**Mobile pet camera robot**

**Who and why**
- Pet owners who are out all day want to find, watch and talk to a cat or dog at home. A fixed camera loses a pet that leaves the room.
- This robot drives over the floor, steered from a phone over home Wi-Fi.

**Use**
- 1080p picture, at least 100° across the diagonal, also in the dark without visible light
- Two-way voice, and recording to a microSD card that the owner can change
- Top speed 0.6 m/s, turning on the spot
- 4 hours' running; recharged in under 4 hours
- Crosses cables and rug edges up to 5 mm
- Knocked over by a pet, it gets upright without help
- Takes 100 N from above, when a hand or a dog leans on it

**Limits**
- No more than 105 mm in length, width or height, and 350 g
- Rooms of 5 to 35 °C, with hair and dust
- The owner can clean hair from the running gear with a small screwdriver, without unplugging anything or reaching the battery
- Battery to IEC 62133-2

**Dock (already designed)**
- Supplies 5 V, 2 A through two sprung pins, 8 mm apart and 7.5 mm behind the robot's middle, working at 7 to 9.5 mm above the floor
- Parking error: 1.5 mm sideways, 4 mm lengthwise
- Sends a 38 kHz infrared beacon

**Business**
- 150,000 a year
- Factory cost up to US$45, for a shelf price near US$130
- We are a consumer electronics maker with our own assembly, test and moulding halls. Regional suppliers cover machining, presswork, casting, rubber, springs, extrusions, gears, wire forms, glass, coatings, textiles, circuit boards and packaging.

---

**Getting up again**

The pet decides the shape. A 105 mm cube lies stably on any face. To tip it back, its centre must rise 52.5 × (√2 − 1) = 22 mm, which needs an arm and a third motor. Two 105 mm wheels with the body hung between them are simpler, but drive torque swings the body. A 10° slope takes 0.48 N, or 25 mN·m at a 52.5 mm radius. Even with the centre of mass 15 mm low, the body and its camera would lean 37°. A ball on a short, flat running gear has neither trouble, if its weight lies low.

I take a 95 mm ball, cut by the floor to 89.2 mm high. The 18650 cell lies across it, and the lower corners of its end stops are 42.5 mm from the centre. The 2 mm shell has an inside radius of 45.5 mm. An 85 mm ball would have 40.5 mm, and the stops would cut into its wall.

I budget 282 g, or 2.77 N. The centre of mass should lie about 7 mm under the ball's centre, which gives 2.77 × 7 = 19 mN·m of righting moment at 90°. Most of that comes from two places. The piece that carries the wheels is solid die-cast zinc, about 36 g and 29 mm below the centre. Two 13 g steel segments fill the feet of the cheeks, 22 mm below it. Together they give (36 × 29 + 26 × 22) / 282 = 5.7 mm. A plastic carrier of the same shape would weigh 6 g and need a separate ballast slab. At this cost aim, one casting that is structure, bearing and ballast is the better buy.

**Two treads and the room between them**

Four bare wheels with two motors leave two wheels undriven, or need more gears. A toothed belt drives both wheels of a side, whichever one the motor turns. So I drive the left tread at its front wheel and the right one at its rear. The second drive is the first turned half round, and every piece of it is shared.

The axles are 28 mm apart and the treads 43 mm. I reckon three loads for each tread:

- Nothing backs the belts between their wheels, so the weight rests under the axles. Turning on the spot at a friction of 0.8 then takes up to 0.8 × 2.77 × 28 / 2 = 31 mN·m about the vertical. That is 0.72 N a tread, or 8.7 mN·m at the belt's 12 mm middle line.
- Lifting the front half over a 5 mm edge takes 1.4 N × 10.2 mm = 14 mN·m, or 7 a side.
- 0.6 m/s on that line is 477 rpm at the wheel; I allow 483.

A small brushed motor (size 030, 3.7 V, 19,000 rpm) gives 0.5 mN·m rated and 1.1 at the driver's current limit. Through 34.1 to 1 at 73% efficiency, the wheel gets 12.5 and 27 mN·m. The motor then turns at 16,500 rpm at top speed. Brushless motors would last longer, but they need dearer drivers, and the cost aim rules them out.

The belts leave 34 mm between them. Two 18.6 mm motors end to end take 37 mm before any gear, so one lies ahead of the other, each reaching past the middle. Three stages fit: 9:30 in the gear case, 10:32 across to the wheel set, and 10:32 inside the drive wheel. At peak, the ring gear's teeth carry 27 / 8 = 3.4 N over a 3.2 mm face. With a form factor of 0.4, that is 3.4 / (3.2 × 0.5 × 0.4) = 5 MPa at the root, little enough for moulded acetal, which stands some 20 MPa in long running. The first gear is nylon and the output gear acetal. The last pinion is brass, because it is also the shaft.

Hair decides where the drive comes apart. If the whole drive came out for cleaning, its leads would come too. Instead the split runs through the second stage. The belly plate, carrier, wheels, belts and output gears drop out on two M2 screws in brass inserts, and the motors stay plugged in. A fork in the gear cover takes the carrier's bearing tower and sets the gear centres again each time. A guard shuts the drive wheel's ring gear against grit.

With 100 N on top, each axle carries 25 N at 6.4 mm from the carrier. A 2.5 mm pin sees 160 / 1.53 = 104 MPa, which stainless steel stands. If only two axles take the load, the stress doubles to 208 MPa, about the yield of soft 304. The axles are therefore of cold-drawn 304 with a yield of at least 420 MPa, twice that stress, though it is harder to head and knurl.

The belts are silicone, for grip on tile. They are moulded short and stretched 2.5% on the wheels, so there is no tensioner. Their shoulders drop 1.4 mm toward the ball's outline, so that a tipped robot rolls back over them.

**One dark window**

A pan and tilt head would add motors and moving leads. The treads already turn the body, so the camera is fixed, pitched 14° up. Round it sit icon lamps, infrared lamps, a light sensor and an obstacle sensor, with two dock receivers at the back. Separate windows would each need a seam. One visor of dark polycarbonate that passes infrared covers them all; only the lens looks out through a glass of its own. A black ABS mask behind it keeps their light apart.

The lower seam climbs from 31 mm at the front to 58 mm at the back. Lower shell and visor are therefore drawn from their moulds along an axis that leans 14° forward, roughly square to that seam. The lens seat faces across the draw, so it is milled afterwards. The other shells, the chassis and the inner frame are PC-ABS mouldings. At 150,000 a year their tools cost little per robot.

**Power and leads**

I allow 2 W on average. The bought 2500 mAh cell holds 9.25 Wh, enough for 4.6 hours. It lies crosswise between the two motors, since lengthwise it would take their room. At 1 A, charging takes about 3 hours. Two gilded brass pads, each 6.2 × 10.5 mm, face down 8.1 mm above the floor.

The drive board is low between the treads and the main board above the cell. A small upright board lifts card socket and microphone through the visor's deck, under a snap-on cap. Camera, obstacle sensor, speaker, motors and connectors are catalogue parts. No lead crosses a moving joint, and the visor carries none, so everything is plugged in the open before it goes on. The two flat flexes from the face stand in arches, with slack for plugging. The speaker's plug sits 15 mm from the middle, 1 mm clear of the heat spreader's fin; at 14 mm the two would touch.

**Building it**

The drive units are closed first and screwed to the chassis with the drive board. The chassis goes into the lower shell, after the speaker. Cell, inner frame with the face, and main board follow from above. Then come visor, rear shell, card and cap. The wheel set goes in last, from below.

**Against the brief**

- Size: met, 95 × 95 × 89.2 mm against 105 mm each way.
- Mass: met. The budget is 282 g; the pieces may add up to nearer 300 g, still inside the limit of 350 g.
- Speed: 0.6 m/s at 3.7 V by calculation; to be tested on a nearly empty cell.
- Turning on the spot: takes 8.7 of the 12.5 mN·m rated, by calculation; to be tested on rugs.
- Running and charging: 4.6 and about 3 hours by calculation; to be tested.
- 5 mm edges: the torque is there, and the cheeks stand 5.5 mm off the floor. Guards and hub caps hang to about 2 mm beside the belts, so the belts must lift them over. To be tested.
- Righting: to be tested. I expect a shallow rest on nose and tail, where the flattened belly meets the belts' ends. There the controller must rock the robot with its treads.
- 100 N: by calculation the axles hold, even if only two of them take the load, at half their yield. That case, and the cap, deck, posts and chassis, are to be tested.
- Voice and card: the card is met, by a push-push socket under a cap that the owner pulls off. Microphone and speaker are there, but share one shell, so echo and loudness are to be tested.
- Wi-Fi: the antenna stands inside the plastic shell. Its range, and steering from a phone, are not shown yet and must be measured in furnished rooms.
- Picture: the module gives 1080p and 118°. Whether the lens opening leaves 100° of that clear is to be tested, as is the night picture, lit through the visor.
- Dock: with both parking errors at their limit, a pin's centre lands only 0.4 mm inside the pad's edge. Contact there and homing on the beacon are to be tested.
- Cleaning: met, two screws and no plug, and the cell stays shut in above the chassis. The tread slots have no seals, so hair will get in. The owner can't take the guards off, so wear behind them from hair and dust needs a running test.
- 5 to 35 °C: missed. Charging leaves about 0.7 W on the drive board, and I estimate 85 °C at the front screw boss. That can burn a finger on the screw, and it warms the cell above. Before release, the charging circuit must lose less heat and sit well away from both screw bosses, front and rear, and screw and cell temperatures must be worked out again for a 35 °C room.
- IEC 62133-2: to be certified with the pack's supplier.
- Cost: not costed. Shared drive parts, brushed motors, moulded gears and the zinc carrier serve it. Parts, tools and assembly time must be added up against the US$45 before tools are ordered.

The model doesn't have one of the changes named above yet: it still lacks the cooler charging circuit away from the screw bosses. One more point is open. The chips' pin assignments and the motor fuses' thin margin when warm must be checked before boards are ordered.

design.py (build123d, millimetres) builds the pieces and their assembly, and ends with product, the parts list, where each made piece names the folder of its shop programs. Its other words: bodies: what moves as one, the first standing still; joins: how the copies of a body hold; joints: a tree, each at 0 in the pose drawn; couples: gears, screws, belts and cables; rolls: how it runs on the floor; cables: drawn only; order: each copy with the way it comes from, and how far; show: about six seconds of the product at work; along: threaded on before the wire is fixed; yearly: how many are made in a year; spec: the ratings, loads, sizes and flows of such a product; drives: what moves each axis. Part 1 of 2:

FILE: design.py
"""The lens looks along -Y; +X is the robot's left."""
import functools
import math

from build123d import *


def sin(a): return math.sin(math.radians(a))
def cos(a): return math.cos(math.radians(a))
def tan(a): return math.tan(math.radians(a))
def polar(r, a): return Vector(r * cos(a), r * sin(a))
def both(points): return [(s * x, y) for x, y in points for s in (1, -1)]
def diagonal(points): return [(s * x, s * y) for s in (1, -1) for x, y in points]


def way(round_from_front, up):
    return Vector(sin(round_from_front) * cos(up), -cos(round_from_front) * cos(up), sin(up))


# ---- Ball and seams
BALL_R, HEIGHT = 47.5, 89.2
BALL_Z = HEIGHT - BALL_R
CENTRE = Vector(0, 0, BALL_Z)
WALL, VISOR_WALL, CAP_WALL, THIN, RIB, DRAFT = 2.0, 1.5, 1.4, 1.5, 1.2, 0.7
SEAM_GAP = 0.05  # degrees off each side of a seam
# The visor's edges: (degrees round from the lens, degrees above the equator)
LOWER_SEAM = [(0, -13.3), (15, -11.5), (30, -7), (45, -2.3), (60, 1.3), (90, 4.7), (120, 8), (145, 13), (165, 18.5), (180, 20.5)]
UPPER_SEAM = [(0, 41.8), (20, 42.4), (40, 43.2), (65, 41.3), (90, 36), (105, 32), (125, 29), (150, 29.8), (180, 31.5)]
# The wall under the tail at each point of the upper seam: (degrees that it leans out, stand-off)
TAIL_WALL = [(-20, 3), (-20, 3), (-20, 3), (-22, 2), (-25, 0), (-24, 0), (-15, 0), (2, 0), (12, 0)]
CROWN_LENGTH, TAIL_FROM, TAIL_SLOPE, TAIL_PULL = 100, 7, 19.5, 15
TAIL = Plane((0, 3, 68.4), x_dir=(1, 0, 0), z_dir=way(0, 90 - TAIL_SLOPE))
BELLY_Z, BELLY_FLAT, BELLY_ARCS = 7.7, 14, [(38, 33.5), (26, 40)]
CHEEK_X, CHEEK_Z = 29, 5.5
BAY_X, BAY_Y, BAY_CORNER = 28.8, 29, 3.5
SPLIT_TILT = 14  # lower shell and visor leave their moulds along this leaning axis
SPLIT = Plane(CENTRE, x_dir=(1, 0, 0), z_dir=way(0, 90 - SPLIT_TILT))
RIM_RIBS, RIM_RIB_R = (22, 72, 108, 152), 43.2

# ---- Lens, grille, dock eye, microphone; sizes along these axes count from the ball's centre
LENS_PITCH, GRILLE_PITCH = 14, -7
LENS = Plane(CENTRE, x_dir=(1, 0, 0), z_dir=way(0, LENS_PITCH))
GRILLE = Plane(CENTRE, x_dir=(-1, 0, 0), z_dir=way(180, GRILLE_PITCH))
EYE = Plane(CENTRE, x_dir=(-1, 0, 0), z_dir=way(*LOWER_SEAM[-1]))
RING_D, RING_BORE, RING_H, RING_EDGE, RING_SEAT, LENS_CLEAR = 13.2, 11.8, 1.3, 0.25, 46.1, 9.4
LENS_PAD = 45.1  # a flat inside the visor, for the lens's gasket
GRILLE_D, GRILLE_HOLE, GRILLE_STEP, GRILLE_RINGS = 20, 1.1, 2.1, 4  # at the back
EYE_D = 6  # at the back
SPEAKER_D, SPEAKER_H, SPEAKER_SEAT, GASKET_T = 23, 4.5, 44.05, 2
SPEAKER_FACE = SPEAKER_SEAT - 0.7 * GASKET_T
MIC_Y, MIC_HOLE, MIC_D, MIC_H, BOOT_D = 5, 1.8, 4, 1.5, 6

# ---- Treads; in a side plane, X is the robot's Y, Y is height and Z is the distance from the middle
SIDES = (Plane.YZ.location, Rot(0, 0, 180) * Plane.YZ.location)
TREAD_R, AXLE_Y, TREAD_X, BELT_W, BELT_T = 13, 14, 21.5, 9, 2
BELT_IN, BELT_OUT, RIM_R = TREAD_X - BELT_W / 2, TREAD_X + BELT_W / 2, TREAD_R - BELT_T
CROWN_W, CROWN_DROP = 5.2, 1.4  # the belt's shoulders follow the ball, so that the robot rolls back over them
PAWS, PAW_DEPTH = 14, 0.3
WHEEL_SLOTS, LUGS, LUG_H, RIDGE_W, RIDGE_PLAY = 16, 28, 1.25, 2, 0.1
BELT_GRIP = 0.8  # the belt is drawn as moulded, with its true section and each end this much short of its wheel; fitted, it is stretched 2.5%
BELT_Y = AXLE_Y - BELT_GRIP
PITCH_R = TREAD_R - BELT_T / 2
LUG_PITCH = (4 * AXLE_Y + 2 * math.pi * PITCH_R) / LUGS
SLOT_TURN = (-90 - math.degrees(-AXLE_Y % LUG_PITCH / PITCH_R)) % (360 / WHEEL_SLOTS)
AXLE_D, AXLE_HEAD, AXLE_HEAD_H, AXLE_IN, AXLE_KNURL, AXLE_GRIP = 2.5, 4.4, 0.9, 10.1, 4.5, 0.02
RUNNING, BORE_PLAY = 0.2, 0.15  # end float, and the play of a moulded bore on its steel pin
HUB_D, HUB_IN, HUB_OUT, HUB_SEAT = 5.6, 15.3, 24.3, 2.5
HUBCAP_R, HUBCAP_TOP, HUBCAP_DOME, HUBCAP_NOTCHES = 10.8, 28, 60, 6
RING_PLANE, RING_HUB, LIP_R, DRIVE_WEB = (16.3, 20.1), 4.3, 9.6, 1.3  # the drive wheel's inner gear
GUARD_R, GUARD_FACE = 10.7, RING_PLANE[0] - RUNNING

# ---- Underside: plate, service screws, contact window, reset hole and charging pads
PLATE_X, PLATE_Y, PLATE_SIDE, SEAM_RIB_X = 15, 28.8, 1.3, 4.5
SERVICE, SERVICE_WELL, SERVICE_SEAT = [(0, -22.5), (0, 22.5)], 4.7, 11.3
SERVICE_BOSS, SERVICE_PILOT, PILOT_SLOT, PLATE_TOP, INSERT_Z = 7.1, 5.8, 0.6, 12.6, 13.6
WINDOW_Y, WINDOW_W, WINDOW_L, WINDOW_STRAIGHT = 3.7, 15, 19, 7.6
RESET, RESET_D = (-11, 0), 2
PAD_Y, PAD_R, PAD_L, PAD_GAP, PAD_T, POST_Z = 7.5, 7.2, 10.5, 2, 0.3, 8.4
PAD_HOLE, PAD_HOLE_STEP, PAD_HOLE_ROWS = 0.4, 1, (3.7, 5.5)
LEG_X, LEG_W, LEG_TOP, LEG_BEND = 3, 1.2, 20.4, 0.3
LEG_Y, LEG_ROOT = PAD_Y - PAD_L / 2 - 0.3 - LEG_BEND - PAD_T / 2, PAD_Y - PAD_L / 2 + 0.5

# ---- Wheel carrier
CARRIER_X, CARRIER_Y, CARRIER_FACE, CAST_DRAFT = 13.55, 27.5, HUB_IN - RUNNING, (1.5, 2.5)  # draft outside and inside
AXLE_LUG, BEARING_BOSS, POCKET_X, REAM_STOCK = 5, 4.7, (6.9, 10), 0.2
PLATE_SCREW, PLATE_SCREW_BOSS = (0, -11), 14

# ---- Gears: 9:30 in the drive unit, 10:32 across to the wheel set, 10:32 inside the drive wheel; 34.1 to 1
MODULE, BACKLASH, SHIFT = 0.5, 0.1, 0.3
MOTOR_Z, FIRST_Z, PINION_Z, GEAR_Z, WHEEL_Z = 9, 30, 10, 32, 32
TO_OUTPUT, TO_FIRST, TO_MOTOR = 90, 130, 83  # directions from shaft to shaft
WHEEL_AT, IDLER_AT = Vector(-AXLE_Y, TREAD_R), Vector(AXLE_Y, TREAD_R)
OUTPUT_AT = WHEEL_AT + polar(MODULE * (WHEEL_Z - PINION_Z) / 2, TO_OUTPUT)
FIRST_AT = OUTPUT_AT + polar(MODULE * (GEAR_Z + PINION_Z) / 2, TO_FIRST)
MOTOR_AT = FIRST_AT + polar(MODULE * (FIRST_Z + MOTOR_Z) / 2, TO_MOTOR)
MOTOR_D, MOTOR_FLATS, MOTOR_L, MOTOR_BOSS, MOTOR_HOLES, SHAFT_D = 15.5, 12, 18.6, 4, 11, 1.5  # size 030 motor
CASE_BACK, CASE_FLOOR, CASE_TOP, COVER_TOP, CASE_R, HOOD_R = 5.6, 6.9, 13.2, 14.4, 9.4, 10
FIRST_PLANE, SECOND_PLANE, LAST_PLANE = (10.5, 12.6), (7.5, 9.6), (16.5, 19.7)
FIRST_PIN, PIN_GRIP = (1.5, 10, 4.2), 0.03  # across, long, from
BEARING_D, JOURNAL_D, KNURL_D, COLLAR_D, SHAFT_FLOAT = 2.5, 2.46, 2, 3.6, 0.1
CASE_SCREWS = [(MOTOR_AT.X, MOTOR_AT.Y + 5.9), (-26.2, 17.6)]
MOTOR_SCREWS = [(MOTOR_AT.X + s * MOTOR_HOLES / 2, MOTOR_AT.Y) for s in (1, -1)]
UNIT_Y, UNIT_SEAT, UNIT_SCREWS, UNIT_PEG = (-30.2, -4), 34, [(21.5, -26.5), (21.5, -15)], (21.5, -20.7)

# ---- Chassis, cell and counterweights
FLOOR_Z, ROOF_Z, SADDLE_Z = 15.2, 27, 35.8
ROOF_TOP, UNIT_LOW = ROOF_Z + WALL, FLOOR_Z + 0.2
CHASSIS_X, CHASSIS_Y, LINER_Y, WELL_X, CHANNEL_X = 30.5, 32.8, 30.8, 13.2, 14.7
WING_LOW, WING_X, WING_YS, SHELL_SCREWS = -11.5, 40.3, [(-14, -6), (6.3, 17)], both([(37.2, -13), (37.2, 10)])  # height and screws in the leaning plane
WEIGHT_T, WEIGHT_R, WEIGHT_TOP = 4, 29.2, 25
CELL_D, CELL_L, CELL_Z = 18.6, 67.5, 39  # IEC 18650 cell with its protection and sleeve
STOP_X, STOP_W, STOP_TOP, STOP_RIBS = (CELL_L / 2 + 0.2, 39.3), 13.2, 41, (-3.8, 2.2)
FRAME_SCREWS, FRAME_SEAT = both([(27, -14.5), (27, 14.5)]), 40
DRIVE_BOARD_Z, DRIVE_BOARD_T, DRIVE_BOARD_SCREWS = 18.6, 1.0, [(0, -2.6), (4.3, 7.6)]
MOTOR_SOCKETS, CELL_SOCKET, LINK_SOCKET = diagonal([(-9.6, -7.5)]), (-0.5, -7.4), (-1.6, 8.6)

# ---- Inner frame, main board, card board and the visor's deck
FRAME_Z, FRAME_T, FRAME_X, FRAME_FRONT, FRAME_R = 49.5, 1.6, 32, -24, 40.5
MAIN_BOARD_Z, MAIN_BOARD_T, MAIN_BOARD_SCREWS = 54.5, 1.0, both([(25.5, -7), (20.5, 27.5)])
MAIN_TOP, BOARD_PROP = MAIN_BOARD_Z + MAIN_BOARD_T, (1.5, -4)
DECK_Z, TOP_SCREWS = 74.5, both([(20, -14), (17, 18)])
DECK_TOP = DECK_Z + THIN
HOOK_X, HOOK_YS, HOOK_W, HOOK_TIP, BARB, SLOT_LEAD = 13.4, (-8, 8), 3, 0.5, 0.5, 0.7
LID_FROM, LUG_W = 29, 7
LINK_WAY, SPEAKER_WAY, BAFFLE_Y = (-24, 9), (13, 36), 36
CHIP_AT, COAX_AT, MAIN_LINK = (0, 20), (25.5, 17), (-22, -1)
CAMERA_FLEX, FACE_FLEX, SPEAKER_SOCKET = (9, -6), (-10, -6), (15, 27)
RECEIVERS, RECEIVER_Z = both([(5.2, 33.2)]), 62  # their lenses look through the visor's band, over the lower shell's rim
CHIP_W, CHIP_H, SHIELD_W, SHIELD_H, SHIELD_T, SHIELD_NOTCH = 14, 1.5, 20, 2.5, 0.2, 1.6
SPREADER_W, SPREADER_L, SPREADER_H, SPREADER_T = 24, 18, 8, 0.6
ANTENNA_L, ANTENNA_W, ANTENNA_Z = 22, 8, 62
CARD_BOARD_T, CARD_BOARD_Y, CARD_SHOULDER, CARD_TONGUE = 1.0, (-17.8, 7), DECK_Z - 1.5, 16.4
CARD_BOARD = Plane.YZ.offset(-CARD_BOARD_T / 2)  # X is the robot's Y, and Y is height
CARD_Y, CARD_MOUTH, CARD_PROUD = CARD_BOARD_Y[0] + CARD_TONGUE / 2, DECK_TOP + 2, 1.6
CARD_SOCKET = (13.85, 15.95, 1.7)  # Hirose DM3AT, push-push: a press lets the card spring 4 mm further out
HEADER_Y, HEADER_WAYS, HEADER_PITCH, HEADER_RISE, HEADER_OFF = -5.5, 10, 1.27, 1.5, 1.05

# ---- Face, in the lens's plane
WIFI_ICON, CAMERA_ICON, HEART_ICON = (-21, 8), (-13, 7.5), (16, 9)
LAMPS, LIGHT_SENSOR, RANGER_SOCKET = both([(14, -7.5)]), (0, 11.5), (0, -11.5)
RANGER_PITCH, RANGER_SEAT, RANGER_BOARD, RANGER_CHIP = -3, 43.7, (10, 4.6, 0.6), (4.4, 2.4, 1)  # the obstacle sensor's cone meets the floor 140 mm ahead
RANGER = Plane(CENTRE, x_dir=(1, 0, 0), z_dir=way(0, RANGER_PITCH))
RANGER_FOOT = (0, RANGER_SEAT * sin(RANGER_PITCH - LENS_PITCH))
FACE_Z, FACE_T, FACE_R, FACE_H, MASK_Z = 30, 1.0, 28.6, 30, 33
FACE_SCREWS, CAMERA_SCREWS, FACE_SOCKET = both([(22, -0.5)]), both([(10.4, 0)]), (FACE_FLEX[0], 11)
HOLDER_W, HOLDER_H, BARREL_D, HOOD_TOP, FACE_HEADS, MASK_R = 14, 13, 8, 43.7, 34.2, 44.9
SMALL, LARGE = 1.7, 2  # thread-forming screws


# ================================================================ Shapes that several pieces share
def block(x0, x1, y0, y1, z0, z1, on=Plane.XY):
    return on.location * Solid.make_box(x1 - x0, y1 - y0, z1 - z0, Plane((x0, y0, z0)))


def rod(d, z0, z1, at=(0, 0), draft=0, on=Plane.XY):
    """d across at z1, and wider toward z0 by the draft."""
    foot, high = Plane((*tuple(at)[:2], z0), x_dir=(1, 0, 0), z_dir=(0, 0, z1 - z0)), abs(z1 - z0)
    return on.location * (Solid.make_cone(d / 2 + high * tan(draft), d / 2, high, foot) if draft else Solid.make_cylinder(d / 2, high, foot))


def fin(x, y, w, l, z0, z1, on=Plane.XY):
    """A drafted rib, w by l at z0, that runs out to z1."""
    foot = Plane((x, y, z0), x_dir=(1, 0, 0), z_dir=(0, 0, z1 - z0))
    return on.location * Solid.extrude_taper(Face.make_rect(w, l, foot), (0, 0, z1 - z0), DRAFT)


def down(z):
    return Plane((0, 0, z), x_dir=(1, 0, 0), z_dir=(0, 0, -1))


def u_outline(d, long, toward, lean=2):
    """A half round of diameter d whose flanks run on, leaning outward, for the length and in the direction given."""
    a, b = polar(d / 2, 90 + lean), polar(d / 2, -90 - lean)
    ends = [Vector(long, p.Y + math.copysign((long - p.X) * tan(lean), p.Y)) for p in (b, a)]
    return Face(Wire([Edge.make_three_point_arc(a, (-d / 2, 0), b), *Wire.make_polygon([b, *ends, a], close=False).edges()])).rotate(Axis.Z, toward)


def bosses(points, d, z0, z1, draft=DRAFT, on=Plane.XY):
    add([rod(d, z0, z1, p, draft, on) for p in points])


def holes(points, d, z0, z1, draft=0, on=Plane.XY):
    add([rod(d, z0, z1, p, draft, on) for p in points], mode=Mode.SUBTRACT)


def seats(points, d, mouth, floor, on=Plane.XY, draft=0):
    """Holes with a lead-in chamfer."""
    inward = math.copysign(0.3, floor - mouth)
    holes(points, d, mouth - inward / 3, floor, draft, on)
    holes(points, d, mouth - inward / 3, mouth + inward, 40, on)


def pilots(points, screw, mouth, floor, on=Plane.XY):
    seats(points, 0.76 * screw, mouth, floor, on, 0.6)


def ball(inset=0):
    return Solid.make_sphere(BALL_R - inset, Plane(CENTRE, x_dir=(0, 0, -1), z_dir=(1, 0, 0)), angle1=-90)


def loop(half, rounds):
    """A closed curve through points of the left side and their mirror images."""
    points = half + [Vector(-p.X, p.Y, p.Z) for p in half[-2:0:-1]]
    return Wire([Edge.make_spline(points, periodic=True, parameters=rounds + [360 - a for a in rounds[-2::-1]])])


def above(seam, lift=0):
    """All that lies above a seam, bounded by rays from the ball's centre."""
    rim = loop([CENTRE + way(a, up + lift) * 90 for a, up in seam], [a for a, _ in seam])
    return Solid.make_loft([Vertex(*CENTRE), rim, Vertex(0, 0, 300)], ruled=True)


@functools.cache
def belly(inset=0):
    with BuildPart() as form:
        with BuildSketch(Plane.YZ):
            with BuildLine():
                edge = Line((0, BELLY_Z + inset), (BELLY_FLAT, BELLY_Z + inset))
                for radius, angle in BELLY_ARCS:
                    edge = JernArc(edge @ 1, edge % 1, radius - inset, angle)
                Polyline(edge @ 1, (60, 70), (60, 100), (0, 100), (0, BELLY_Z + inset))
            make_face()
        revolve(axis=Axis.Z)
    return form.part.solid()


@functools.cache
def bowl(inset):
    """The ball's lower half, with a drafted rim."""
    with BuildPart() as form:
        with BuildSketch(Plane(CENTRE, x_dir=(1, 0, 0), z_dir=-SPLIT.y_dir)):
            with BuildLine():
                arc = CenterArc((0, 0), BALL_R - inset, -90, 89)
                top = arc @ 1 + (arc % 1) * 30
                Polyline(arc @ 1, top, (0, top.Y), arc @ 0)
            make_face()
        revolve(axis=Axis(CENTRE, SPLIT.z_dir))
    return form.part.solid()


def flattened(body, inset=0, keep=()):
    """The body less what lies under the belly between the cheeks."""
    return body.cut(fin(0, 0, 2 * (CHEEK_X + inset) + 0.7, 120, -10, 30).cut(belly(inset), *keep))


@functools.cache
def room():
    """The inside of the lower shell."""
    return flattened(bowl(WALL), WALL, [block(s * 32 - 8, s * 32 + 8, -29.5, 18.5, -60, 0, SPLIT) for s in (1, -1)])


@functools.cache
def crown(inset=0):
    """The ball in front, drawn out behind."""
    r, side = BALL_R - inset, Plane(CENTRE, x_dir=(0, 1, 0), z_dir=(-1, 0, 0))
    back, front = Edge.make_ellipse(CROWN_LENGTH - inset, r, side, 0, 90), Edge.make_circle(r, side, 90, 180)
    return Solid.revolve(Face(Wire([back, front, Edge.make_line(front @ 1, back @ 0)])), 360, Axis(CENTRE, (0, 1, 0)))


@functools.cache
def tail_wall(inset=0):
    def section(z):
        return loop([way(a, 0) * (BALL_R * cos(up) + off - inset / cos(lean) + (z - BALL_Z - BALL_R * sin(up)) * tan(lean)) + Vector(0, 0, z)
                     for (a, up), (lean, off) in zip(UPPER_SEAM, TAIL_WALL)], [a for a, _ in UPPER_SEAM])
    return Solid.make_loft([section(58), section(92)], ruled=True)


@functools.cache
def head():
    """Cap and rear shell as one solid."""
    return Solid.intersect(crown(), tail_wall()).solid().intersect(above(UPPER_SEAM, SEAM_GAP)).solid()


def under_tail(lift=0):
    return block(-60, 60, -30, 70, -50, lift, TAIL).cut(block(-70, 70, -70, TAIL_FROM - lift, 0, 100))


@functools.cache
def contact_window(inset=0):
    with BuildSketch() as window:
        with Locations((0, WINDOW_Y)):
            SlotCenterToCenter(WINDOW_STRAIGHT, WINDOW_W - 2 * inset, rotation=90)
            Rectangle(WINDOW_W + 2, WINDOW_L - 2 * inset, mode=Mode.INTERSECT)
    return window.sketch


@functools.cache
def gear_outline(teeth, shift, ring=False):
    """Involute teeth of 20 degrees with round roots; one tooth points along X. ring: the room inside an inner gear, whose tips are shortened to clear the pinion's flanks."""
    pitch, step = MODULE * teeth / 2, 360 / teeth
    base, tip, root = pitch * cos(20), pitch + MODULE * (1 + shift + 0.2 * ring), pitch - MODULE * (1.25 - shift - 0.45 * ring)
    roll = lambda r: math.tan(a := math.acos(min(base / r, 1))) - a
    thick = MODULE * (math.pi / 2 + 2 * shift * tan(20)) + (BACKLASH if ring else -BACKLASH) / 2
    half = lambda r: math.degrees(thick / (2 * pitch) + roll(pitch) - roll(r))
    foot = root + (0.02 if ring else 0.12)
    radii = [foot + (tip - foot) * k / 5 for k in range(6)]
    edges = []
    for a in (k * step for k in range(teeth)):
        rise, fall = [polar(r, a - half(r)) for r in radii], [polar(r, a + half(r)) for r in radii[::-1]]
        edges += [Edge.make_spline(rise), Edge.make_line(rise[-1], fall[0]), Edge.make_spline(fall),
                  Edge.make_three_point_arc(fall[-1], polar(root, a + step / 2), polar(radii[0], a + step - half(radii[0])))]
    return Face(Wire(edges))


def teeth(count, shift, z0, z1):
    with BuildSketch(Plane.XY.offset(z0)) as outline:
        add(gear_outline(count, shift))
    extrude(outline.sketch, amount=z1 - z0)


def meshed(angle, count, mate, toward):
    """How far the mating gear, which lies in the direction given, is turned."""
    return toward + 180 + 180 / mate - (angle - toward) * count / mate


# ================================================================ Shells
def seam_height(seam, a):
    """A seam's height between two of its points."""
    (a0, u0), (a1, u1) = next((p, q) for p, q in zip(seam, seam[1:]) if q[0] >= a)
    return u0 + (u1 - u0) * (a - a0) / (a1 - a0)


def grille_holes():
    flat = [Vector()] + [polar(k * GRILLE_STEP, n * 60 / k) for k in range(1, GRILLE_RINGS + 1) for n in range(6 * k)]
    spots = [GRILLE.from_local_coords((p.X, p.Y, math.sqrt(BALL_R ** 2 - p.length ** 2))) for p in flat]
    return [Solid.make_cylinder(GRILLE_HOLE / 2, 5.5, Plane(p - SPLIT.y_dir * 4.5, z_dir=SPLIT.y_dir)) for p in spots]


def make_lower_shell():
    with BuildPart() as shell:
        add(flattened(ball()))
        add(room(), mode=Mode.SUBTRACT)
        add(above(LOWER_SEAM, -SEAM_GAP), mode=Mode.SUBTRACT)
        # Wheel bay, and flats on the cheeks' tips
        with BuildSketch():
            RectangleRounded(2 * BAY_X + 0.5, 2 * BAY_Y + 0.4, BAY_CORNER)
        extrude(amount=ROOF_Z, taper=DRAFT, mode=Mode.SUBTRACT)
        add(block(-60, 60, -60, 60, 0, CHEEK_Z), mode=Mode.SUBTRACT)
        # Bosses for the chassis, each tied to the wall
        with BuildPart():
            bosses(SHELL_SCREWS, 4.6, -32, WING_LOW, on=SPLIT)
            add([fin(x + math.copysign(5, x), y, 8, 1.4, -30, WING_LOW - 1, SPLIT) for x, y in SHELL_SCREWS])
            # Ribs behind the cell's end stops, which take its weight when the robot falls on its side
            add([fin(x, y, 10, 1.6, -25, -1, SPLIT) for x, y in both([(STOP_X[1] + 5, y) for y in STOP_RIBS])])
            add(ball(WALL / 2), mode=Mode.INTERSECT)
        pilots(SHELL_SCREWS, LARGE, WING_LOW, WING_LOW - 10.8, SPLIT)
        # Ribs that stand up inside the visor's rim and locate it
        with BuildPart():
            for a in RIM_RIBS:
                rim = (way(a, seam_height(LOWER_SEAM, a)) * BALL_R).dot(SPLIT.z_dir)
                for s in (1, -1):
                    add(fin(0, -RIM_RIB_R - 3, 1.6, 6, -17, rim + 2.5, Plane(SPLIT.location * Rot(0, 0, s * a))))
            add(flattened(ball(WALL / 2), WALL / 2), mode=Mode.INTERSECT)
            add(above(LOWER_SEAM, -0.6).cut(ball(VISOR_WALL + 0.1)), mode=Mode.SUBTRACT)
        # A flat seat for the speaker's gasket, and two ledges under the speaker
        add(rod(SPEAKER_D + 2, SPEAKER_SEAT, BALL_R, on=GRILLE).intersect(ball(WALL / 2)))
        with BuildPart():
            add([fin(s * 4, 40, 1.8, 12, -38, -20, SPLIT) for s in (1, -1)])
            add(ball(WALL / 2), mode=Mode.INTERSECT)
            holes([(0, 0)], SPEAKER_D + 0.3, 20, BALL_R, on=GRILLE)
        # Speaker grille: rings of holes inside a groove; they run along the slide, not toward the centre
        add(grille_holes(), mode=Mode.SUBTRACT)
        with BuildPart(mode=Mode.SUBTRACT):
            with BuildSketch(GRILLE.offset(BALL_R - 1.3)):
                Circle(GRILLE_D / 2 + 0.4)
                Circle(GRILLE_D / 2 - 0.3, mode=Mode.SUBTRACT)
            extrude(amount=1, dir=SPLIT.y_dir)
        holes([(0, 0)], EYE_D + 0.1, 44, 50, on=EYE)
    return shell.part


def visor_moulding():
    sunk = CAP_WALL + 0.15
    with BuildPart() as visor:
        add(ball())
        add(above(LOWER_SEAM, SEAM_GAP), mode=Mode.INTERSECT)
        add(ball(VISOR_WALL).cut(above(UPPER_SEAM, -3), block(-12, 12, -12, 12, LENS_PAD, 50, LENS)), mode=Mode.SUBTRACT)
        # Under the cap it steps in and closes to a flat deck
        add(above(UPPER_SEAM, -SEAM_GAP).cut(ball(sunk)), mode=Mode.SUBTRACT)
        add(block(-50, 50, -50, 50, DECK_TOP, 100), mode=Mode.SUBTRACT)
        add(ball(sunk + THIN).cut(block(-50, 50, -50, 50, DECK_Z, 100)), mode=Mode.SUBTRACT)
        # A slot that the card's socket fills, slots for the cap's hooks, and holes for screws and the microphone's boot
        hook_slots = both([(HOOK_X - 1.6, y) for y in HOOK_YS])
        with BuildSketch(Plane.XY.offset(DECK_Z + THIN / 2)) as openings:
            with Locations((CARD_SOCKET[2] / 2, CARD_Y + 0.4)):
                RectangleRounded(CARD_BOARD_T + CARD_SOCKET[2] + 0.6, CARD_TONGUE + 1.8, 0.4)
            with Locations(hook_slots):
                RectangleRounded(3.2, HOOK_W + 2.6, 0.6)
            with Locations(TOP_SCREWS):
                Circle(LARGE / 2 + 0.3)
            with Locations((0, MIC_Y)):
                Circle(BOOT_D / 2)
        extrude(amount=1.5, dir=SPLIT.z_dir, both=True, mode=Mode.SUBTRACT)
        for x, y in hook_slots:  # lead-in chamfers
            add(Solid.extrude_taper(Face.make_rect(3, HOOK_W + 1.4, Plane((x, y, DECK_TOP - SLOT_LEAD - 0.1))), (0, 0, 1), -45), mode=Mode.SUBTRACT)
        holes([(0, 0)], EYE_D + 0.1, 44, 50, on=EYE)
    return visor.part


def make_visor():
    with BuildPart() as visor:
        add(visor_moulding())
        holes([(0, 0)], RING_D + 0.1, 50, RING_SEAT, on=LENS)
        holes([(0, 0)], LENS_CLEAR, 50, 44, on=LENS)
    return visor.part


def make_rear_shell():
    with BuildPart() as shell:
        add(head())
        add(under_tail(-0.05), mode=Mode.INTERSECT)
        # Hollow but for a lid under the cap's tail, and two lugs on the deck
        lid = block(-60, 60, -30, 70, -THIN, 5, TAIL).cut(block(-70, 70, -70, LID_FROM, 0, 100))
        add(tail_wall(CAP_WALL).cut(lid), mode=Mode.SUBTRACT)
        # Its foot stands on the visor's step and clears the dome as the cap does
        add(ball(CAP_WALL).cut(block(-50, 50, -50, 50, DECK_Z, 100)), mode=Mode.SUBTRACT)
        with BuildSketch(Plane.XY.offset(DECK_TOP)):
            for x, y in TOP_SCREWS[2:]:
                with Locations((x, y - LUG_W / 2)):
                    RectangleRounded(LUG_W, LID_FROM + 2.5 - y + LUG_W / 2, 2, align=(Align.CENTER, Align.MIN))
        extrude(amount=THIN)
        with BuildSketch(Plane.XY.offset(DECK_TOP + THIN / 2)):
            with Locations(TOP_SCREWS[2:]):
                Circle(LARGE / 2 + 0.3)
        extrude(amount=1.5, dir=way(180, 90 - TAIL_PULL), both=True, mode=Mode.SUBTRACT)
    return shell.part


HOOK_GROOVE = [(HOOK_X + BARB, DECK_Z - BARB), (HOOK_X - 0.05, DECK_Z + 0.05), (HOOK_X - 0.05, DECK_TOP), (HOOK_X + BARB + 0.03, DECK_TOP)]


def make_cap():
    with BuildPart() as cap:
        add(head())
        add(under_tail(0.05), mode=Mode.SUBTRACT)
        add(crown(CAP_WALL), mode=Mode.SUBTRACT)
        # Four pointed hooks, grooved for the deck and ramped both ways, so that the cap finds its slots and pulls off for the card
        with BuildPart():
            barb = HOOK_X + BARB
            for y in HOOK_YS:
                with BuildSketch(Plane.XZ.offset(-y)):
                    Polygon((HOOK_X - 1.2, DECK_Z - 3.2), (HOOK_X - 1.2 + HOOK_TIP, DECK_Z - 3.2), (barb, DECK_Z - 0.9), *HOOK_GROOVE,
                            (barb + 0.15, HEIGHT), (HOOK_X - 1.36, HEIGHT), align=None)
                extrude(amount=HOOK_W, both=True)
            add(Compound([fin(HOOK_X, y, 6, HOOK_W + 0.3, HEIGHT, DECK_Z - 4) for y in HOOK_YS]), mode=Mode.INTERSECT)
            mirror(about=Plane.YZ)
            add(crown(CAP_WALL / 2), mode=Mode.INTERSECT)
        holes([(0, MIC_Y)], MIC_HOLE, 85, 90)
    return cap.part


def make_lens_ring():
    with BuildPart() as ring:
        with BuildSketch():
            Circle(RING_D / 2)
            Circle(RING_BORE / 2, mode=Mode.SUBTRACT)
        extrude(amount=RING_H)
        chamfer(ring.faces().sort_by(Axis.Z)[-1].edges(), RING_EDGE)
    return ring.part


def make_dock_eye():
    """A dark button between the dock receivers that carries the visor's window down past the seam; its flange lies behind it."""
    with BuildPart() as eye:
        bosses([(0, 0)], EYE_D, 45, BALL_R + 0.3, 0)
        fillet(eye.edges().sort_by(Axis.Z)[-1], 0.6)
        bosses([(0, 0)], EYE_D + 2.5, 44, 45.2, 0)
        holes([(0, 0)], EYE_D - 2.6, 43, BALL_R - 1)
    return eye.part


def make_mic_boot():
    """A duct from the capsule to the cap's hole"""
    top = HEIGHT - CAP_WALL + 0.55 - DECK_TOP
    with BuildPart() as boot:
        bosses([(0, 0)], BOOT_D + 0.3, 0, -THIN, 0)
        bosses([(0, 0)], BOOT_D + 2, 0, 1.2, 0)
        bosses([(0, 0)], 5, 1.2, top, 1.5)
        holes([(0, 0)], MIC_D - 0.3, -THIN, MIC_H - THIN)
        holes([(0, 0)], 2.2, -THIN, top, DRAFT)
    return boot.part


# ================================================================ Wheel set
def lug_notches():
    return [side * Pos(at.X, at.Y, PLATE_X - 2) * Solid.extrude(u_outline(AXLE_LUG + 0.3, 4, 90), (0, 0, 3)) for side in SIDES for at in (WHEEL_AT, IDLER_AT)]


def make_bottom_plate():
    """The belly plate: a tray under the wheel carrier."""
    with BuildPart() as plate:
        add(fin(0, 0, 2 * PLATE_X, 2 * PLATE_Y, FLOOR_Z - 0.1, 0))
        add([block(x - 0.3, x + 0.3, -PLATE_Y - 0.15, 0, 0, 12) for x in (SEAM_RIB_X, -SEAM_RIB_X)])  # two ribs in the front seam
        with BuildPart(mode=Mode.SUBTRACT):
            add(fin(0, 0, 2 * (PLATE_X - PLATE_SIDE), 70, FLOOR_Z, 5))
            add(belly(THIN), mode=Mode.INTERSECT)
        # Wells of the service screws, a boss for the carrier's screw, and notches for its axle lugs
        bosses(SERVICE, SERVICE_BOSS, BELLY_Z, PLATE_TOP)
        bosses([PLATE_SCREW], 3.8, BELLY_Z + 0.5, PLATE_SCREW_BOSS)
        add(belly(), mode=Mode.INTERSECT)
        pilots([PLATE_SCREW], SMALL, PLATE_SCREW_BOSS, BELLY_Z + 1)
        add(lug_notches(), mode=Mode.SUBTRACT)
        holes(SERVICE, SERVICE_WELL, 0, SERVICE_SEAT, DRAFT)
        holes(SERVICE, 2.3, 0, FLOOR_Z)
        holes([RESET], RESET_D, 0, FLOOR_Z)
        extrude(contact_window(), amount=FLOOR_Z, mode=Mode.SUBTRACT)
    return plate.part


def carrier_holes(stock=0):
    """Each hole as its side, place and size."""
    return [(Plane(side), at, d - stock) for side in SIDES for at, d in ((WHEEL_AT, AXLE_D - AXLE_GRIP), (IDLER_AT, AXLE_D - AXLE_GRIP), (OUTPUT_AT, BEARING_D))]


def carrier_casting():
    outside, inside = CAST_DRAFT
    with BuildPart() as carrier:
        with BuildSketch(down(FLOOR_Z)):
            RectangleRounded(2 * CARRIER_X, 2 * CARRIER_Y, 1.5)
        extrude(amount=FLOOR_Z - BELLY_Z, taper=outside)
        add(belly(THIN + 0.1), mode=Mode.INTERSECT)
        # Lugs for the axles, and over each drive axle a tower for the output pinion, whose round top seats in the gear cover
        for side in SIDES:
            with BuildSketch(Plane(side).offset(CARRIER_X - 1)):
                with Locations(WHEEL_AT, IDLER_AT):
                    add(u_outline(AXLE_LUG, FLOOR_Z - TREAD_R, 90))
            extrude(amount=CARRIER_FACE - CARRIER_X + 1)
            with BuildSketch(Plane(side).offset(POCKET_X[1])):
                with Locations(OUTPUT_AT):
                    add(u_outline(BEARING_BOSS, OUTPUT_AT.Y - FLOOR_Z, -90))
            extrude(amount=CARRIER_FACE - POCKET_X[1])
            bosses([OUTPUT_AT], BEARING_BOSS - 0.2, CARRIER_FACE, GUARD_FACE, 0, Plane(side))
        # Openings for the output gears and the contact post
        for plane, s, draft in ((down(FLOOR_Z), 1, inside), (Plane.XY.offset(FLOOR_Z), -1, 1)):
            with BuildSketch(plane):
                with Locations(diagonal([(sum(POCKET_X) / 2, s * AXLE_Y)])):
                    RectangleRounded(POCKET_X[1] - POCKET_X[0], 2 * (HOOD_R - RIB), 0.6)
            extrude(amount=FLOOR_Z - BELLY_Z, taper=-draft, mode=Mode.SUBTRACT)
        extrude(Pos(0, 0, FLOOR_Z) * contact_window(), amount=FLOOR_Z - BELLY_Z, dir=(0, 0, -1), taper=-inside, mode=Mode.SUBTRACT)
        # Seats of the plate's bosses from below and of the chassis's pilots from above, one round and one a slot, and the reset pin's guide
        holes(SERVICE, SERVICE_BOSS + 0.2, BELLY_Z, PLATE_TOP, inside)
        with BuildSketch(Plane.XY.offset(INSERT_Z)):
            with Locations(SERVICE[0]):
                Circle((SERVICE_PILOT + 0.1) / 2)
            with Locations(SERVICE[1]):
                SlotCenterToCenter(PILOT_SLOT, SERVICE_PILOT + 0.1, rotation=90)
        extrude(amount=FLOOR_Z + 0.1 - INSERT_Z, taper=-inside, mode=Mode.SUBTRACT)
        holes(SERVICE, 2.4, BELLY_Z, INSERT_Z, inside)
        holes([PLATE_SCREW], 4, BELLY_Z, PLATE_SCREW_BOSS, inside)
        holes([PLATE_SCREW], SMALL + 0.2, BELLY_Z, FLOOR_Z, inside)
        holes([RESET], RESET_D + 0.2, BELLY_Z, FLOOR_Z, inside)
    return carrier.part


def make_wheel_carrier():
    """A solid zinc casting, the lowest ballast. Axles and output pinions stand in holes that are reamed in one jig"""
    with BuildPart() as carrier:
        add(carrier_casting())
        for side, at, d in carrier_holes():
            holes([at], d, 20, POCKET_X[0] + 1.5, on=side)
    return carrier.part


def lug_outline(grow=0, sunk=0):
    """A belt tooth on the rim at angle 0."""
    foot, tip, low = 0.85 + grow, 0.55 + grow, RIM_R - LUG_H - sunk
    return Face(Wire.make_polygon([(RIM_R + 0.3, foot + 0.1), (low, tip), (low, -tip), (RIM_R + 0.3, -foot - 0.1)]))


def wheel_body(web):
    """A rim with two rows of slots astride a ridge, a web that ends at the place given, and a hub"""
    inside = RIM_R - 2.5
    with BuildPart() as wheel:
        with BuildSketch(Plane.XZ) as section:
            Polygon((0, BELT_IN), (RIM_R - 0.05, BELT_IN), (RIM_R, TREAD_X), (RIM_R - 0.05, BELT_OUT), (inside + 0.1, BELT_OUT), (inside, web),
                    (HUB_D / 2, web), (HUB_D / 2, HUB_OUT - 0.3), (HUB_D / 2 - 0.3, HUB_OUT), (0, HUB_OUT), align=None)
            fillet([v for v in section.vertices() if abs(v.Y - web) < 0.01], 0.35)
        revolve(axis=Axis.Z)
        for s in (1, -1):
            with BuildSketch(Plane.XY.offset(TREAD_X + s * RIDGE_W / 2)):
                with PolarLocations(0, WHEEL_SLOTS):
                    add(lug_outline(0.15, 0.1))
            extrude(amount=BELT_W / 2, dir=(0, 0, s), mode=Mode.SUBTRACT)
    return wheel.part


def wheel_bore():
    holes([(0, 0)], AXLE_D + BORE_PLAY, HUB_IN - 1, HUB_OUT + 1)


def make_drive_wheel():
    """Its gear lies inside the rim, behind a lip that runs in the gear guard"""
    mouth, floor = RING_PLANE
    with BuildPart() as wheel:
        add(wheel_body(floor + DRIVE_WEB))
        bosses([(0, 0)], 2 * LIP_R, BELT_IN, mouth, 0)
        with BuildSketch(Plane.XY.offset(mouth)):
            add(gear_outline(WHEEL_Z, SHIFT, ring=True), rotation=180 / WHEEL_Z)
            Circle(RING_HUB / 2, mode=Mode.SUBTRACT)
        extrude(amount=floor - mouth, mode=Mode.SUBTRACT)
        wheel_bore()
    return wheel.part


def make_idler_wheel():
    with BuildPart() as wheel:
        add(wheel_body(BELT_IN + WALL))
        bosses([(0, 0)], HUB_D, BELT_IN, HUB_IN, 0)
        wheel_bore()
    return wheel.part


def make_gear_guard():
    """Shuts the drive wheel's gear against hair and grit. The axle centres it, and the carrier's bearing boss keeps it from turning."""
    with BuildPart() as guard:
        bosses([(0, 0)], 2 * GUARD_R, CARRIER_FACE, BELT_IN - 0.3, 0)
        holes([(0, 0)], 2 * (LIP_R + 0.25), GUARD_FACE, BELT_IN)
        holes([(0, 0)], AXLE_D + BORE_PLAY, CARRIER_FACE, BELT_IN)
        holes([OUTPUT_AT - WHEEL_AT], BEARING_BOSS - 0.05, CARRIER_FACE, BELT_IN)
    return guard.part


SHOULDER, COLLAR = POCKET_X[1] - SHAFT_FLOAT, GUARD_FACE + SHAFT_FLOAT


def make_output_pinion():
    """Pinion, thrust collar, journal and a knurled end for the output gear, in one piece"""
    with BuildPart() as pinion:
        bosses([(0, 0)], KNURL_D, SECOND_PLANE[0], SHOULDER, 0)
        chamfer(pinion.edges().sort_by(Axis.Z)[0], 0.2)
        bosses([(0, 0)], JOURNAL_D, SHOULDER, COLLAR, 0)
        bosses([(0, 0)], COLLAR_D, COLLAR, LAST_PLANE[0], 0)
        teeth(PINION_Z, SHIFT, *LAST_PLANE)
    return pinion.part


def make_output_gear():
    with BuildPart() as gear:
        teeth(GEAR_Z, -SHIFT, *SECOND_PLANE)
        bosses([(0, 0)], COLLAR_D + 0.6, SECOND_PLANE[1], SHOULDER, 0)
        seats([(0, 0)], KNURL_D - PIN_GRIP, SHOULDER, CASE_BACK)
    return gear.part


def hub_dome(inset=0):
    return Solid.make_sphere(HUBCAP_DOME - inset, Plane((0, 0, HUBCAP_TOP - HUBCAP_DOME), x_dir=(0, 0, -1), z_dir=(1, 0, 0)), angle1=-90)


def make_hub_cap():
    """A shallow dome with swept notches round its rim; the chassis's liner stands 1 mm off and keeps it on its hub."""
    edge, socket = BELT_OUT + 1, HUB_OUT - HUB_SEAT
    with BuildPart() as cap:
        bosses([(0, 0)], 2 * HUBCAP_R, BELT_OUT, HUBCAP_TOP + 1, 0)
        add(hub_dome(), mode=Mode.INTERSECT)
        add(hub_dome(RIB), mode=Mode.SUBTRACT)
        bosses([(0, 0)], HUB_D + 2, edge + 0.3, socket)
        holes([(0, 0)], HUB_D - 0.1, socket, HUB_OUT + 0.2)
        holes([(0, 0)], HUB_D - 0.6, socket, HUBCAP_TOP - 1.1)
        with BuildSketch(Plane.XY.offset(BELT_OUT - 1)):
            with PolarLocations(0, HUBCAP_NOTCHES):
                Polygon(polar(HUBCAP_R + 0.8, 5), polar(HUBCAP_R + 0.8, 23), polar(HUBCAP_R - 2.7, 41), polar(HUBCAP_R - 3.4, 35), align=None)
        extrude(amount=4, mode=Mode.SUBTRACT)
    return cap.part


def round_the_belt(run, radius):
    """The place at a length of run from the middle of the bottom run, going forward; X points outward."""
    straight, turn = 2 * BELT_Y, math.pi * radius
    half, run = divmod(run + BELT_Y, straight + turn)
    on_half = Pos(BELT_Y - run, 0) * Rot(0, 0, -90) if run <= straight else Pos(-BELT_Y, 0) * Rot(0, 0, -90 - math.degrees((run - straight) / radius))
    return Rot(0, 0, 180 * half) * on_half


def make_belt():
    with BuildPart() as belt:
        with BuildSketch():
            SlotCenterToCenter(2 * BELT_Y, 2 * TREAD_R)
        extrude(amount=CROWN_W / 2, both=True)
        shoulder = (BELT_W - CROWN_W) / 2
        for face in belt.faces().filter_by(Plane.XY):
            extrude(face, amount=shoulder, taper=math.degrees(math.atan(CROWN_DROP / shoulder)))
        with BuildSketch():
            SlotCenterToCenter(2 * BELT_Y, 2 * RIM_R)
        extrude(amount=BELT_W, both=True, mode=Mode.SUBTRACT)
        # Two rows of teeth, evenly pitched on the belt's middle line
        pitch = (4 * BELT_Y + 2 * math.pi * PITCH_R) / LUGS
        for s in (1, -1):
            with BuildSketch(Plane.XY.offset(s * (RIDGE_W / 2 + RIDGE_PLAY))):
                with Locations([round_the_belt(k * pitch, PITCH_R) for k in range(LUGS)]):
                    add(lug_outline())
            extrude(amount=BELT_W / 2 - RIDGE_W / 2 - RIDGE_PLAY - 0.4, dir=(0, 0, s))
        # Paw prints, toes forward on the floor
        with BuildSketch(mode=Mode.PRIVATE) as paw:
            Polygon((-2.5, -1.5), (0.5, -0.55), (0.5, 0.55), (-2.5, 1.5), align=None)
            fillet(paw.vertices(), 0.5)
            for s in (1, -1):
                with Locations(Pos(2.1, s * 0.8) * Rot(0, 0, s * 8), Pos(0.4, s * 1.85) * Rot(0, 0, s * 15)):
                    SlotOverall(1.7, 0.9)
        with BuildPart(mode=Mode.SUBTRACT):
            pitch = (4 * BELT_Y + 2 * math.pi * TREAD_R) / PAWS
            for k in range(PAWS):
                with BuildSketch(round_the_belt(k * pitch, TREAD_R) * Plane((TREAD_R + 0.2, 0, 0), x_dir=(0, -1, 0), z_dir=(-1, 0, 0)).location):
                    add(paw.sketch)
            extrude(amount=1.2)
            with BuildSketch():
                SlotCenterToCenter(2 * BELT_Y, 2 * (TREAD_R - PAW_DEPTH))
            extrude(amount=BELT_W, both=True, mode=Mode.SUBTRACT)
    return belt.part


AXLE_L = HUB_OUT + 0.2 - AXLE_IN
AXLE_PROFILE = [(0, 0), (AXLE_D / 2 - 0.2, 0), (AXLE_D / 2, 0.4), (AXLE_D / 2, AXLE_L), (AXLE_HEAD / 2, AXLE_L),
                (AXLE_HEAD / 2, AXLE_L + AXLE_HEAD_H - 0.25), (AXLE_HEAD / 2 - 0.25, AXLE_L + AXLE_HEAD_H), (0, AXLE_L + AXLE_HEAD_H)]


def make_axle():
    """A headed pin with a knurled tip"""
    with BuildPart() as axle:
        with BuildSketch(Plane.XZ):
            Polygon(*AXLE_PROFILE, align=None)
        revolve(axis=Axis.Z)
    return axle.part


# ================================================================ Drive unit
def case_body(inset, floor):
    """A drum for the first gear, a pad for the motor and a hood that the output gear enters from below, drafted from the open side down."""
    with BuildPart() as form:
        bosses([FIRST_AT], 2 * (CASE_R - inset - 0.05), CASE_TOP, floor)
        with BuildSketch(Plane((MOTOR_AT.X, MOTOR_AT.Y - 1.5, CASE_TOP), x_dir=(1, 0, 0), z_dir=(0, 0, -1))):
            RectangleRounded(18 - 2 * inset, 13 - 2 * inset, 3.5 - inset)
        extrude(amount=CASE_TOP - floor, taper=DRAFT)
        with BuildSketch(Plane((OUTPUT_AT.X, OUTPUT_AT.Y, CASE_TOP), x_dir=(1, 0, 0), z_dir=(0, 0, -1))):
            add(u_outline(2 * (HOOD_R - inset), OUTPUT_AT.Y - UNIT_LOW + inset, 90, 0))
        extrude(amount=CASE_TOP - floor, taper=DRAFT)
    return form.part


def can_outline(grow=0):
    with BuildSketch() as outline:
        Circle(MOTOR_D / 2 + grow)
        Rectangle(MOTOR_D + 1, MOTOR_FLATS + 2 * grow, mode=Mode.INTERSECT)
    return outline.sketch


def make_gear_case():
    with BuildPart() as case:
        add(case_body(0, CASE_BACK))
        add(case_body(RIB, CASE_FLOOR), mode=Mode.SUBTRACT)
        bosses(CASE_SCREWS, 3.9, CASE_TOP, CASE_BACK)
        pilots(CASE_SCREWS, SMALL, CASE_TOP, CASE_BACK)
        d, _, start = FIRST_PIN
        bosses([FIRST_AT], d + 2.4, CASE_BACK + 0.1, start - 0.9, 1)
        seats([FIRST_AT], d - PIN_GRIP, CASE_FLOOR, start)
        # A collar locates the motor by its can, and the pinion passes through the floor
        with BuildSketch(Plane.XY.offset(CASE_BACK)):
            with Locations((MOTOR_AT.X, MOTOR_AT.Y - 1.5)):
                RectangleRounded(17.7, 12.7, 3.4)
            with Locations(MOTOR_AT):
                Rectangle(20, 20, align=(Align.CENTER, Align.MAX), mode=Mode.INTERSECT)
                add(can_outline(0.05), mode=Mode.SUBTRACT)
        extrude(amount=-1)
        seats([MOTOR_AT], MODULE * (MOTOR_Z + 2 + 2 * SHIFT) + 0.4, CASE_BACK, CASE_TOP)
        holes(MOTOR_SCREWS, 1.8, CASE_BACK, CASE_FLOOR)
    return case.part


def unit_flange():
    return fin(UNIT_PEG[1] + 0.5, UNIT_SEAT + 0.8, 17.6, 1.6, COVER_TOP, UNIT_SCREWS[0][0] + 3)


def make_gear_cover():
    """Closes the case and the belt's channel, and carries the unit by its flange. Its fork takes the carrier's tower, so this one piece sets the centres of the mesh that comes apart."""
    y, wide = sum(UNIT_Y) / 2, UNIT_Y[1] - UNIT_Y[0]
    with BuildPart() as cover:
        with BuildSketch(Plane.XY.offset(CASE_TOP)):
            with Locations((y, UNIT_LOW)):
                RectangleRounded(wide, ROOF_TOP + 1.7 - UNIT_LOW, 0.8, align=(Align.CENTER, Align.MIN))
            with Locations(MOTOR_AT):
                RectangleRounded(19, 16, 4)
            with Locations(FIRST_AT):
                Circle(CASE_R - 0.05)
            with Locations(OUTPUT_AT):
                add(u_outline(BEARING_BOSS + 0.02, 5, -90, 12), mode=Mode.SUBTRACT)
        extrude(amount=COVER_TOP - CASE_TOP)
        add(fin(y, ROOF_TOP + 0.8, wide - 2, RIB, COVER_TOP, BELT_IN + 0.4))  # dust lip
        add(unit_flange())
        bosses([FIRST_AT], 3.6, FIRST_PLANE[1] + RUNNING, COVER_TOP + 1, 0)  # takes the first gear's thrust; its blind seat keeps the pin in
        seats([FIRST_AT], FIRST_PIN[0] + 0.05, FIRST_PLANE[1] + RUNNING, sum(FIRST_PIN[1:]) + 0.05)
        holes(CASE_SCREWS, SMALL + 0.2, CASE_TOP, COVER_TOP)
        holes([(x, y) for x, y in UNIT_SCREWS + [UNIT_PEG]], LARGE + 0.2, UNIT_SEAT - 1, UNIT_SEAT + 3, on=Plane(SIDES[0].inverse()))
    return cover.part


def make_first_gear():
    with BuildPart() as gear:
        teeth(FIRST_Z, -SHIFT, *FIRST_PLANE)
        teeth(PINION_Z, SHIFT, SECOND_PLANE[0] - 0.25, FIRST_PLANE[0])
        bosses([(0, 0)], 3.6, SECOND_PLANE[0], CASE_FLOOR + 0.1, 0)
        holes([(0, 0)], FIRST_PIN[0] + BORE_PLAY, CASE_BACK, COVER_TOP)
    return gear.part


# ================================================================ Chassis and frame
def unit_gap():
    """Where a drive unit hangs down through roof and floor."""
    x0, x1 = CASE_BACK - 0.5, BELT_IN - 0.7
    with BuildPart() as gap:
        with BuildSketch(down(ROOF_TOP + 0.1)):
            with Locations(((x0 + x1) / 2, -sum(UNIT_Y) / 2)):
                RectangleRounded(x1 - x0, UNIT_Y[1] - UNIT_Y[0] + 0.8, 1.2)
        extrude(amount=ROOF_TOP - FLOOR_Z + 0.2, taper=DRAFT)
    return gap.part

def make_chassis():
    with BuildPart() as chassis:
        with BuildSketch(down(ROOF_TOP)):
            RectangleRounded(2 * CHASSIS_X, 2 * CHASSIS_Y, BAY_CORNER + 1.6)
        extrude(amount=ROOF_TOP - 5, taper=0.55)
        add(flattened(bowl(WALL + 0.25), WALL + 0.25, [block(s * 32 - 8, s * 32 + 8, -23, 23, -10, 40) for s in (1, -1)]), mode=Mode.INTERSECT)
        # The bay's liner: two belt channels with a well between them
        with BuildPart(mode=Mode.SUBTRACT):
            with BuildSketch():
                RectangleRounded(2 * BAY_X + 0.5, 2 * LINER_Y + 0.5, BAY_CORNER)
            extrude(amount=ROOF_Z, taper=0.55)
            add(fin(0, 0, 2 * CHANNEL_X + 0.3, 70, ROOF_TOP, FLOOR_Z), mode=Mode.SUBTRACT)
        add(fin(0, 0, 2 * WELL_X + 0.3, 2 * LINER_Y, ROOF_TOP, FLOOR_Z + THIN), mode=Mode.SUBTRACT)
        add([unit_gap(), unit_gap().rotate(Axis.Z, 180)], mode=Mode.SUBTRACT)
        # Contact post
        extrude(Pos(0, 0, POST_Z) * contact_window(0.25), amount=FLOOR_Z - POST_Z, taper=-DRAFT)
        extrude(Pos(0, 0, POST_Z + RIB) * contact_window(0.25 + RIB), amount=FLOOR_Z, taper=-DRAFT, mode=Mode.SUBTRACT)
        holes(both([(LEG_X, LEG_Y)]), LEG_W + 0.4, POST_Z, FLOOR_Z)
        holes([RESET], RESET_D + 0.4, FLOOR_Z, DRIVE_BOARD_Z)
        holes([PLATE_SCREW], 4, FLOOR_Z, DRIVE_BOARD_Z)
        # Bosses for the service screws' inserts, which are the carrier's pilots, and for the drive board
        bosses(SERVICE, SERVICE_PILOT, FLOOR_Z, INSERT_Z)
        bosses(SERVICE, 5.6, FLOOR_Z + 1, DRIVE_BOARD_Z)
        holes(SERVICE, 3, SERVICE_SEAT, INSERT_Z + 3)
        holes(SERVICE, 2.3, SERVICE_SEAT, DRIVE_BOARD_Z - 1, DRAFT)
        bosses(DRIVE_BOARD_SCREWS, 3.8, POST_Z + 1, DRIVE_BOARD_Z)
        pilots(DRIVE_BOARD_SCREWS, SMALL, DRIVE_BOARD_Z, POST_Z + 2.5)
        # Seats of the drive units, each with a peg; they slope with the flange's draft, so that the unit hangs square
        bosses(diagonal(UNIT_SCREWS), 4.4, ROOF_Z + 1, UNIT_SEAT + 0.3)
        add([fin(x, y, 1.4, 9, ROOF_Z + 1, UNIT_SEAT + 0.3) for x, y in diagonal([UNIT_PEG])])
        add([side * unit_flange() for side in SIDES], mode=Mode.SUBTRACT)
        bosses(diagonal([UNIT_PEG]), LARGE + 0.1, ROOF_Z + 1, UNIT_SEAT + 1.4, 0.5)
        pilots(diagonal(UNIT_SCREWS), LARGE, UNIT_SEAT + 0.1, ROOF_Z + 1.1)
        # Saddles of the cell, and wings for the lower shell
        for s in (1, -1):
            add(fin(s * (CHASSIS_X - 0.85), 0, 1.6, 35, ROOF_Z + 1, SADDLE_Z))
            with BuildPart():
                with BuildSketch(Plane.XY.offset(20)):
                    for y0, y1 in WING_YS:
                        with Locations((s * (CHASSIS_X + WING_X - 1) / 2, (y0 + y1) / 2)):
                            RectangleRounded(WING_X - CHASSIS_X + 1, y1 - y0, 0.5)
                extrude(amount=20)
                add(block(-50, 50, -30, 30, -40, WING_LOW, SPLIT), mode=Mode.SUBTRACT)
                add([fin(s * (CHASSIS_X - 0.55), sum(WING_YS[1]) / 2, 1.3, WING_YS[1][1] - WING_YS[1][0], SADDLE_Z, ROOF_Z + 1),
                     fin(s * (CHASSIS_X + STOP_X[1]) / 2, STOP_W / 2 - 0.35, STOP_X[1] - CHASSIS_X, 1, SADDLE_Z, ROOF_Z)])
                add(block(-50, 50, -30, 30, -40, WING_LOW + THIN, SPLIT), mode=Mode.INTERSECT)
            # The cell's end stop is a box on a cradle; ribs of the lower shell stand behind it
            x0, x1 = STOP_X
            add(fin(s * (CHASSIS_X - 1 + x1) / 2, 0, x1 - CHASSIS_X + 1, STOP_W, ROOF_Z, SADDLE_Z - 3))
            add(fin(s * (x0 + x1) / 2, 0, x1 - x0, STOP_W, ROOF_Z, STOP_TOP))
            add(fin(s * (x0 + x1) / 2, 0, x1 - x0 - 2.8, STOP_W - 2.8, STOP_TOP, ROOF_TOP), mode=Mode.SUBTRACT)
        add(rod(CELL_D, -STOP_X[0] - 0.03, STOP_X[0] + 0.03, (0, CELL_Z), on=Plane.YZ), mode=Mode.SUBTRACT)
        holes([SPLIT.from_local_coords((x, y, WING_LOW + THIN / 2)) for x, y in SHELL_SCREWS], LARGE + 0.6, 20, SADDLE_Z)
        # Posts for the frame
        bosses(FRAME_SCREWS, 4.6, ROOF_Z + 1, FRAME_SEAT)
        pilots(FRAME_SCREWS, LARGE, FRAME_SEAT, FRAME_SEAT - 6.5)
        holes(FRAME_SCREWS, 2.2, ROOF_Z - 0.1, FRAME_SEAT - 7.8, DRAFT)
    return chassis.part


def make_counterweight():
    """Fills the foot of a cheek. With the wheel carrier, the two bring the centre of mass 7 mm under the ball's, so that the robot rights itself"""
    with BuildPart() as weight:
        with BuildSketch() as outline:
            Circle(WEIGHT_R)
            with Locations((0, WEIGHT_TOP - BALL_Z)):
                Rectangle(2 * WEIGHT_R, WEIGHT_R, align=(Align.CENTER, Align.MAX), mode=Mode.INTERSECT)
            fillet(outline.vertices(), WEIGHT_T / 2)
        extrude(amount=WEIGHT_T)
    return weight.part


def frame_outline(inset=0):
    with BuildSketch() as outline:
        Circle(FRAME_R - inset)
        with Locations((0, FRAME_FRONT + inset)):
            Rectangle(2 * (FRAME_X - inset), 80, align=(Align.CENTER, Align.MIN), mode=Mode.INTERSECT)
        fillet(outline.vertices(), 4 - inset)
    return outline.sketch


def face_screw_spots():
    """Where the two level screws of the face enter the frame, as X and Z."""
    return [(x, LENS.from_local_coords((x, y, FACE_Z)).Z) for x, y in FACE_SCREWS]


def make_inner_frame():
    top = FRAME_Z + FRAME_T
    with BuildPart() as frame:
        with BuildSketch(Plane.XY.offset(FRAME_Z)):
            add(frame_outline())
        extrude(amount=FRAME_T + 1)
        with BuildSketch(Plane.XY.offset(top)):
            add(frame_outline(RIB))
        extrude(amount=2, mode=Mode.SUBTRACT)
        # Four legs, each a well with a pilot over the chassis's post
        bosses(FRAME_SCREWS, 6.9, FRAME_Z + 0.5, FRAME_SEAT - 0.8)
        for leg, post in zip(map(Vector, FRAME_SCREWS), map(Vector, TOP_SCREWS)):  # a gusset from each leg to the post beside it
            reach, along = (post - leg).length - 1.7, (post - leg).normalized()
            with BuildPart():
                add(fin(reach / 2, 0, reach, 1.6, FRAME_Z + 0.5, FRAME_SEAT + 1, Plane(leg, x_dir=along, z_dir=(0, 0, 1))))
        holes(FRAME_SCREWS, 4.4, top + 2, FRAME_SEAT + THIN, DRAFT)
        seats(FRAME_SCREWS, 4.8, FRAME_SEAT - 0.8, FRAME_SEAT)
        holes(FRAME_SCREWS, LARGE + 0.2, FRAME_SEAT - 1, top)
        # Cored posts that carry the visor's deck, and bosses for the main board
        bosses(TOP_SCREWS, 4.6, top - 0.5, DECK_Z)
        pilots(TOP_SCREWS, LARGE, DECK_Z, DECK_Z - 8)
        holes(TOP_SCREWS, 2.4, FRAME_Z - 0.1, DECK_Z - 9.3, DRAFT)
        bosses(MAIN_BOARD_SCREWS, 3.8, top - 0.5, MAIN_BOARD_Z)
        pilots(MAIN_BOARD_SCREWS, SMALL, MAIN_BOARD_Z, FRAME_Z - 0.1)
        bosses([BOARD_PROP], 2, top - 0.5, MAIN_BOARD_Z)  # takes the push on the card
        # Lugs for the face
        with BuildPart():
            add([fin(x, -26.5, 4.2, 9, FRAME_Z + 0.5, z) for x, _ in FACE_SCREWS for z in (top + 0.1, FRAME_Z - 4.2)])
            add(block(-40, 40, -20, 20, FACE_Z, 40, LENS), mode=Mode.SUBTRACT)
        pilots(face_screw_spots(), SMALL, 0.25 - LENS.from_local_coords((0, FACE_SCREWS[0][1], FACE_Z)).Y, 23.5, Plane.XZ)
        # A ribbed finger that presses the speaker on its gasket, and the baffle between the dock receivers
        with BuildPart():
            add([fin(s * 2.5, 36.8, 1.5, 7, FRAME_Z + 0.5, 33) for s in (1, -1)])
            add(fin(0, 34.2, 5, 1.5, FRAME_Z + 0.5, 33))
            add(block(-20, 20, -20, 20, SPEAKER_FACE - SPEAKER_H, 50, GRILLE), mode=Mode.SUBTRACT)
        add(fin(0, BAFFLE_Y - 0.5, 1.4, 5.4, top - 0.5, RECEIVER_Z + 2))
        add(fin(FRAME_X - 0.7, 0, 1.4, ANTENNA_L + 1, top - 0.5, ANTENNA_Z + ANTENNA_W / 2 + 0.5))  # holds the antenna clear of the board
        # Ways for the link and speaker leads
        with BuildSketch(Plane.XY.offset(FRAME_Z)):
            with Locations((LINK_WAY[0] + 3, LINK_WAY[1] - 1)):
                SlotOverall(12, 4.6)
            with Locations((SPEAKER_WAY[0], SPEAKER_WAY[1] + 3)):
                RectangleRounded(7, 12, 2)
        extrude(amount=THIN + 2, mode=Mode.SUBTRACT)
    return frame.part
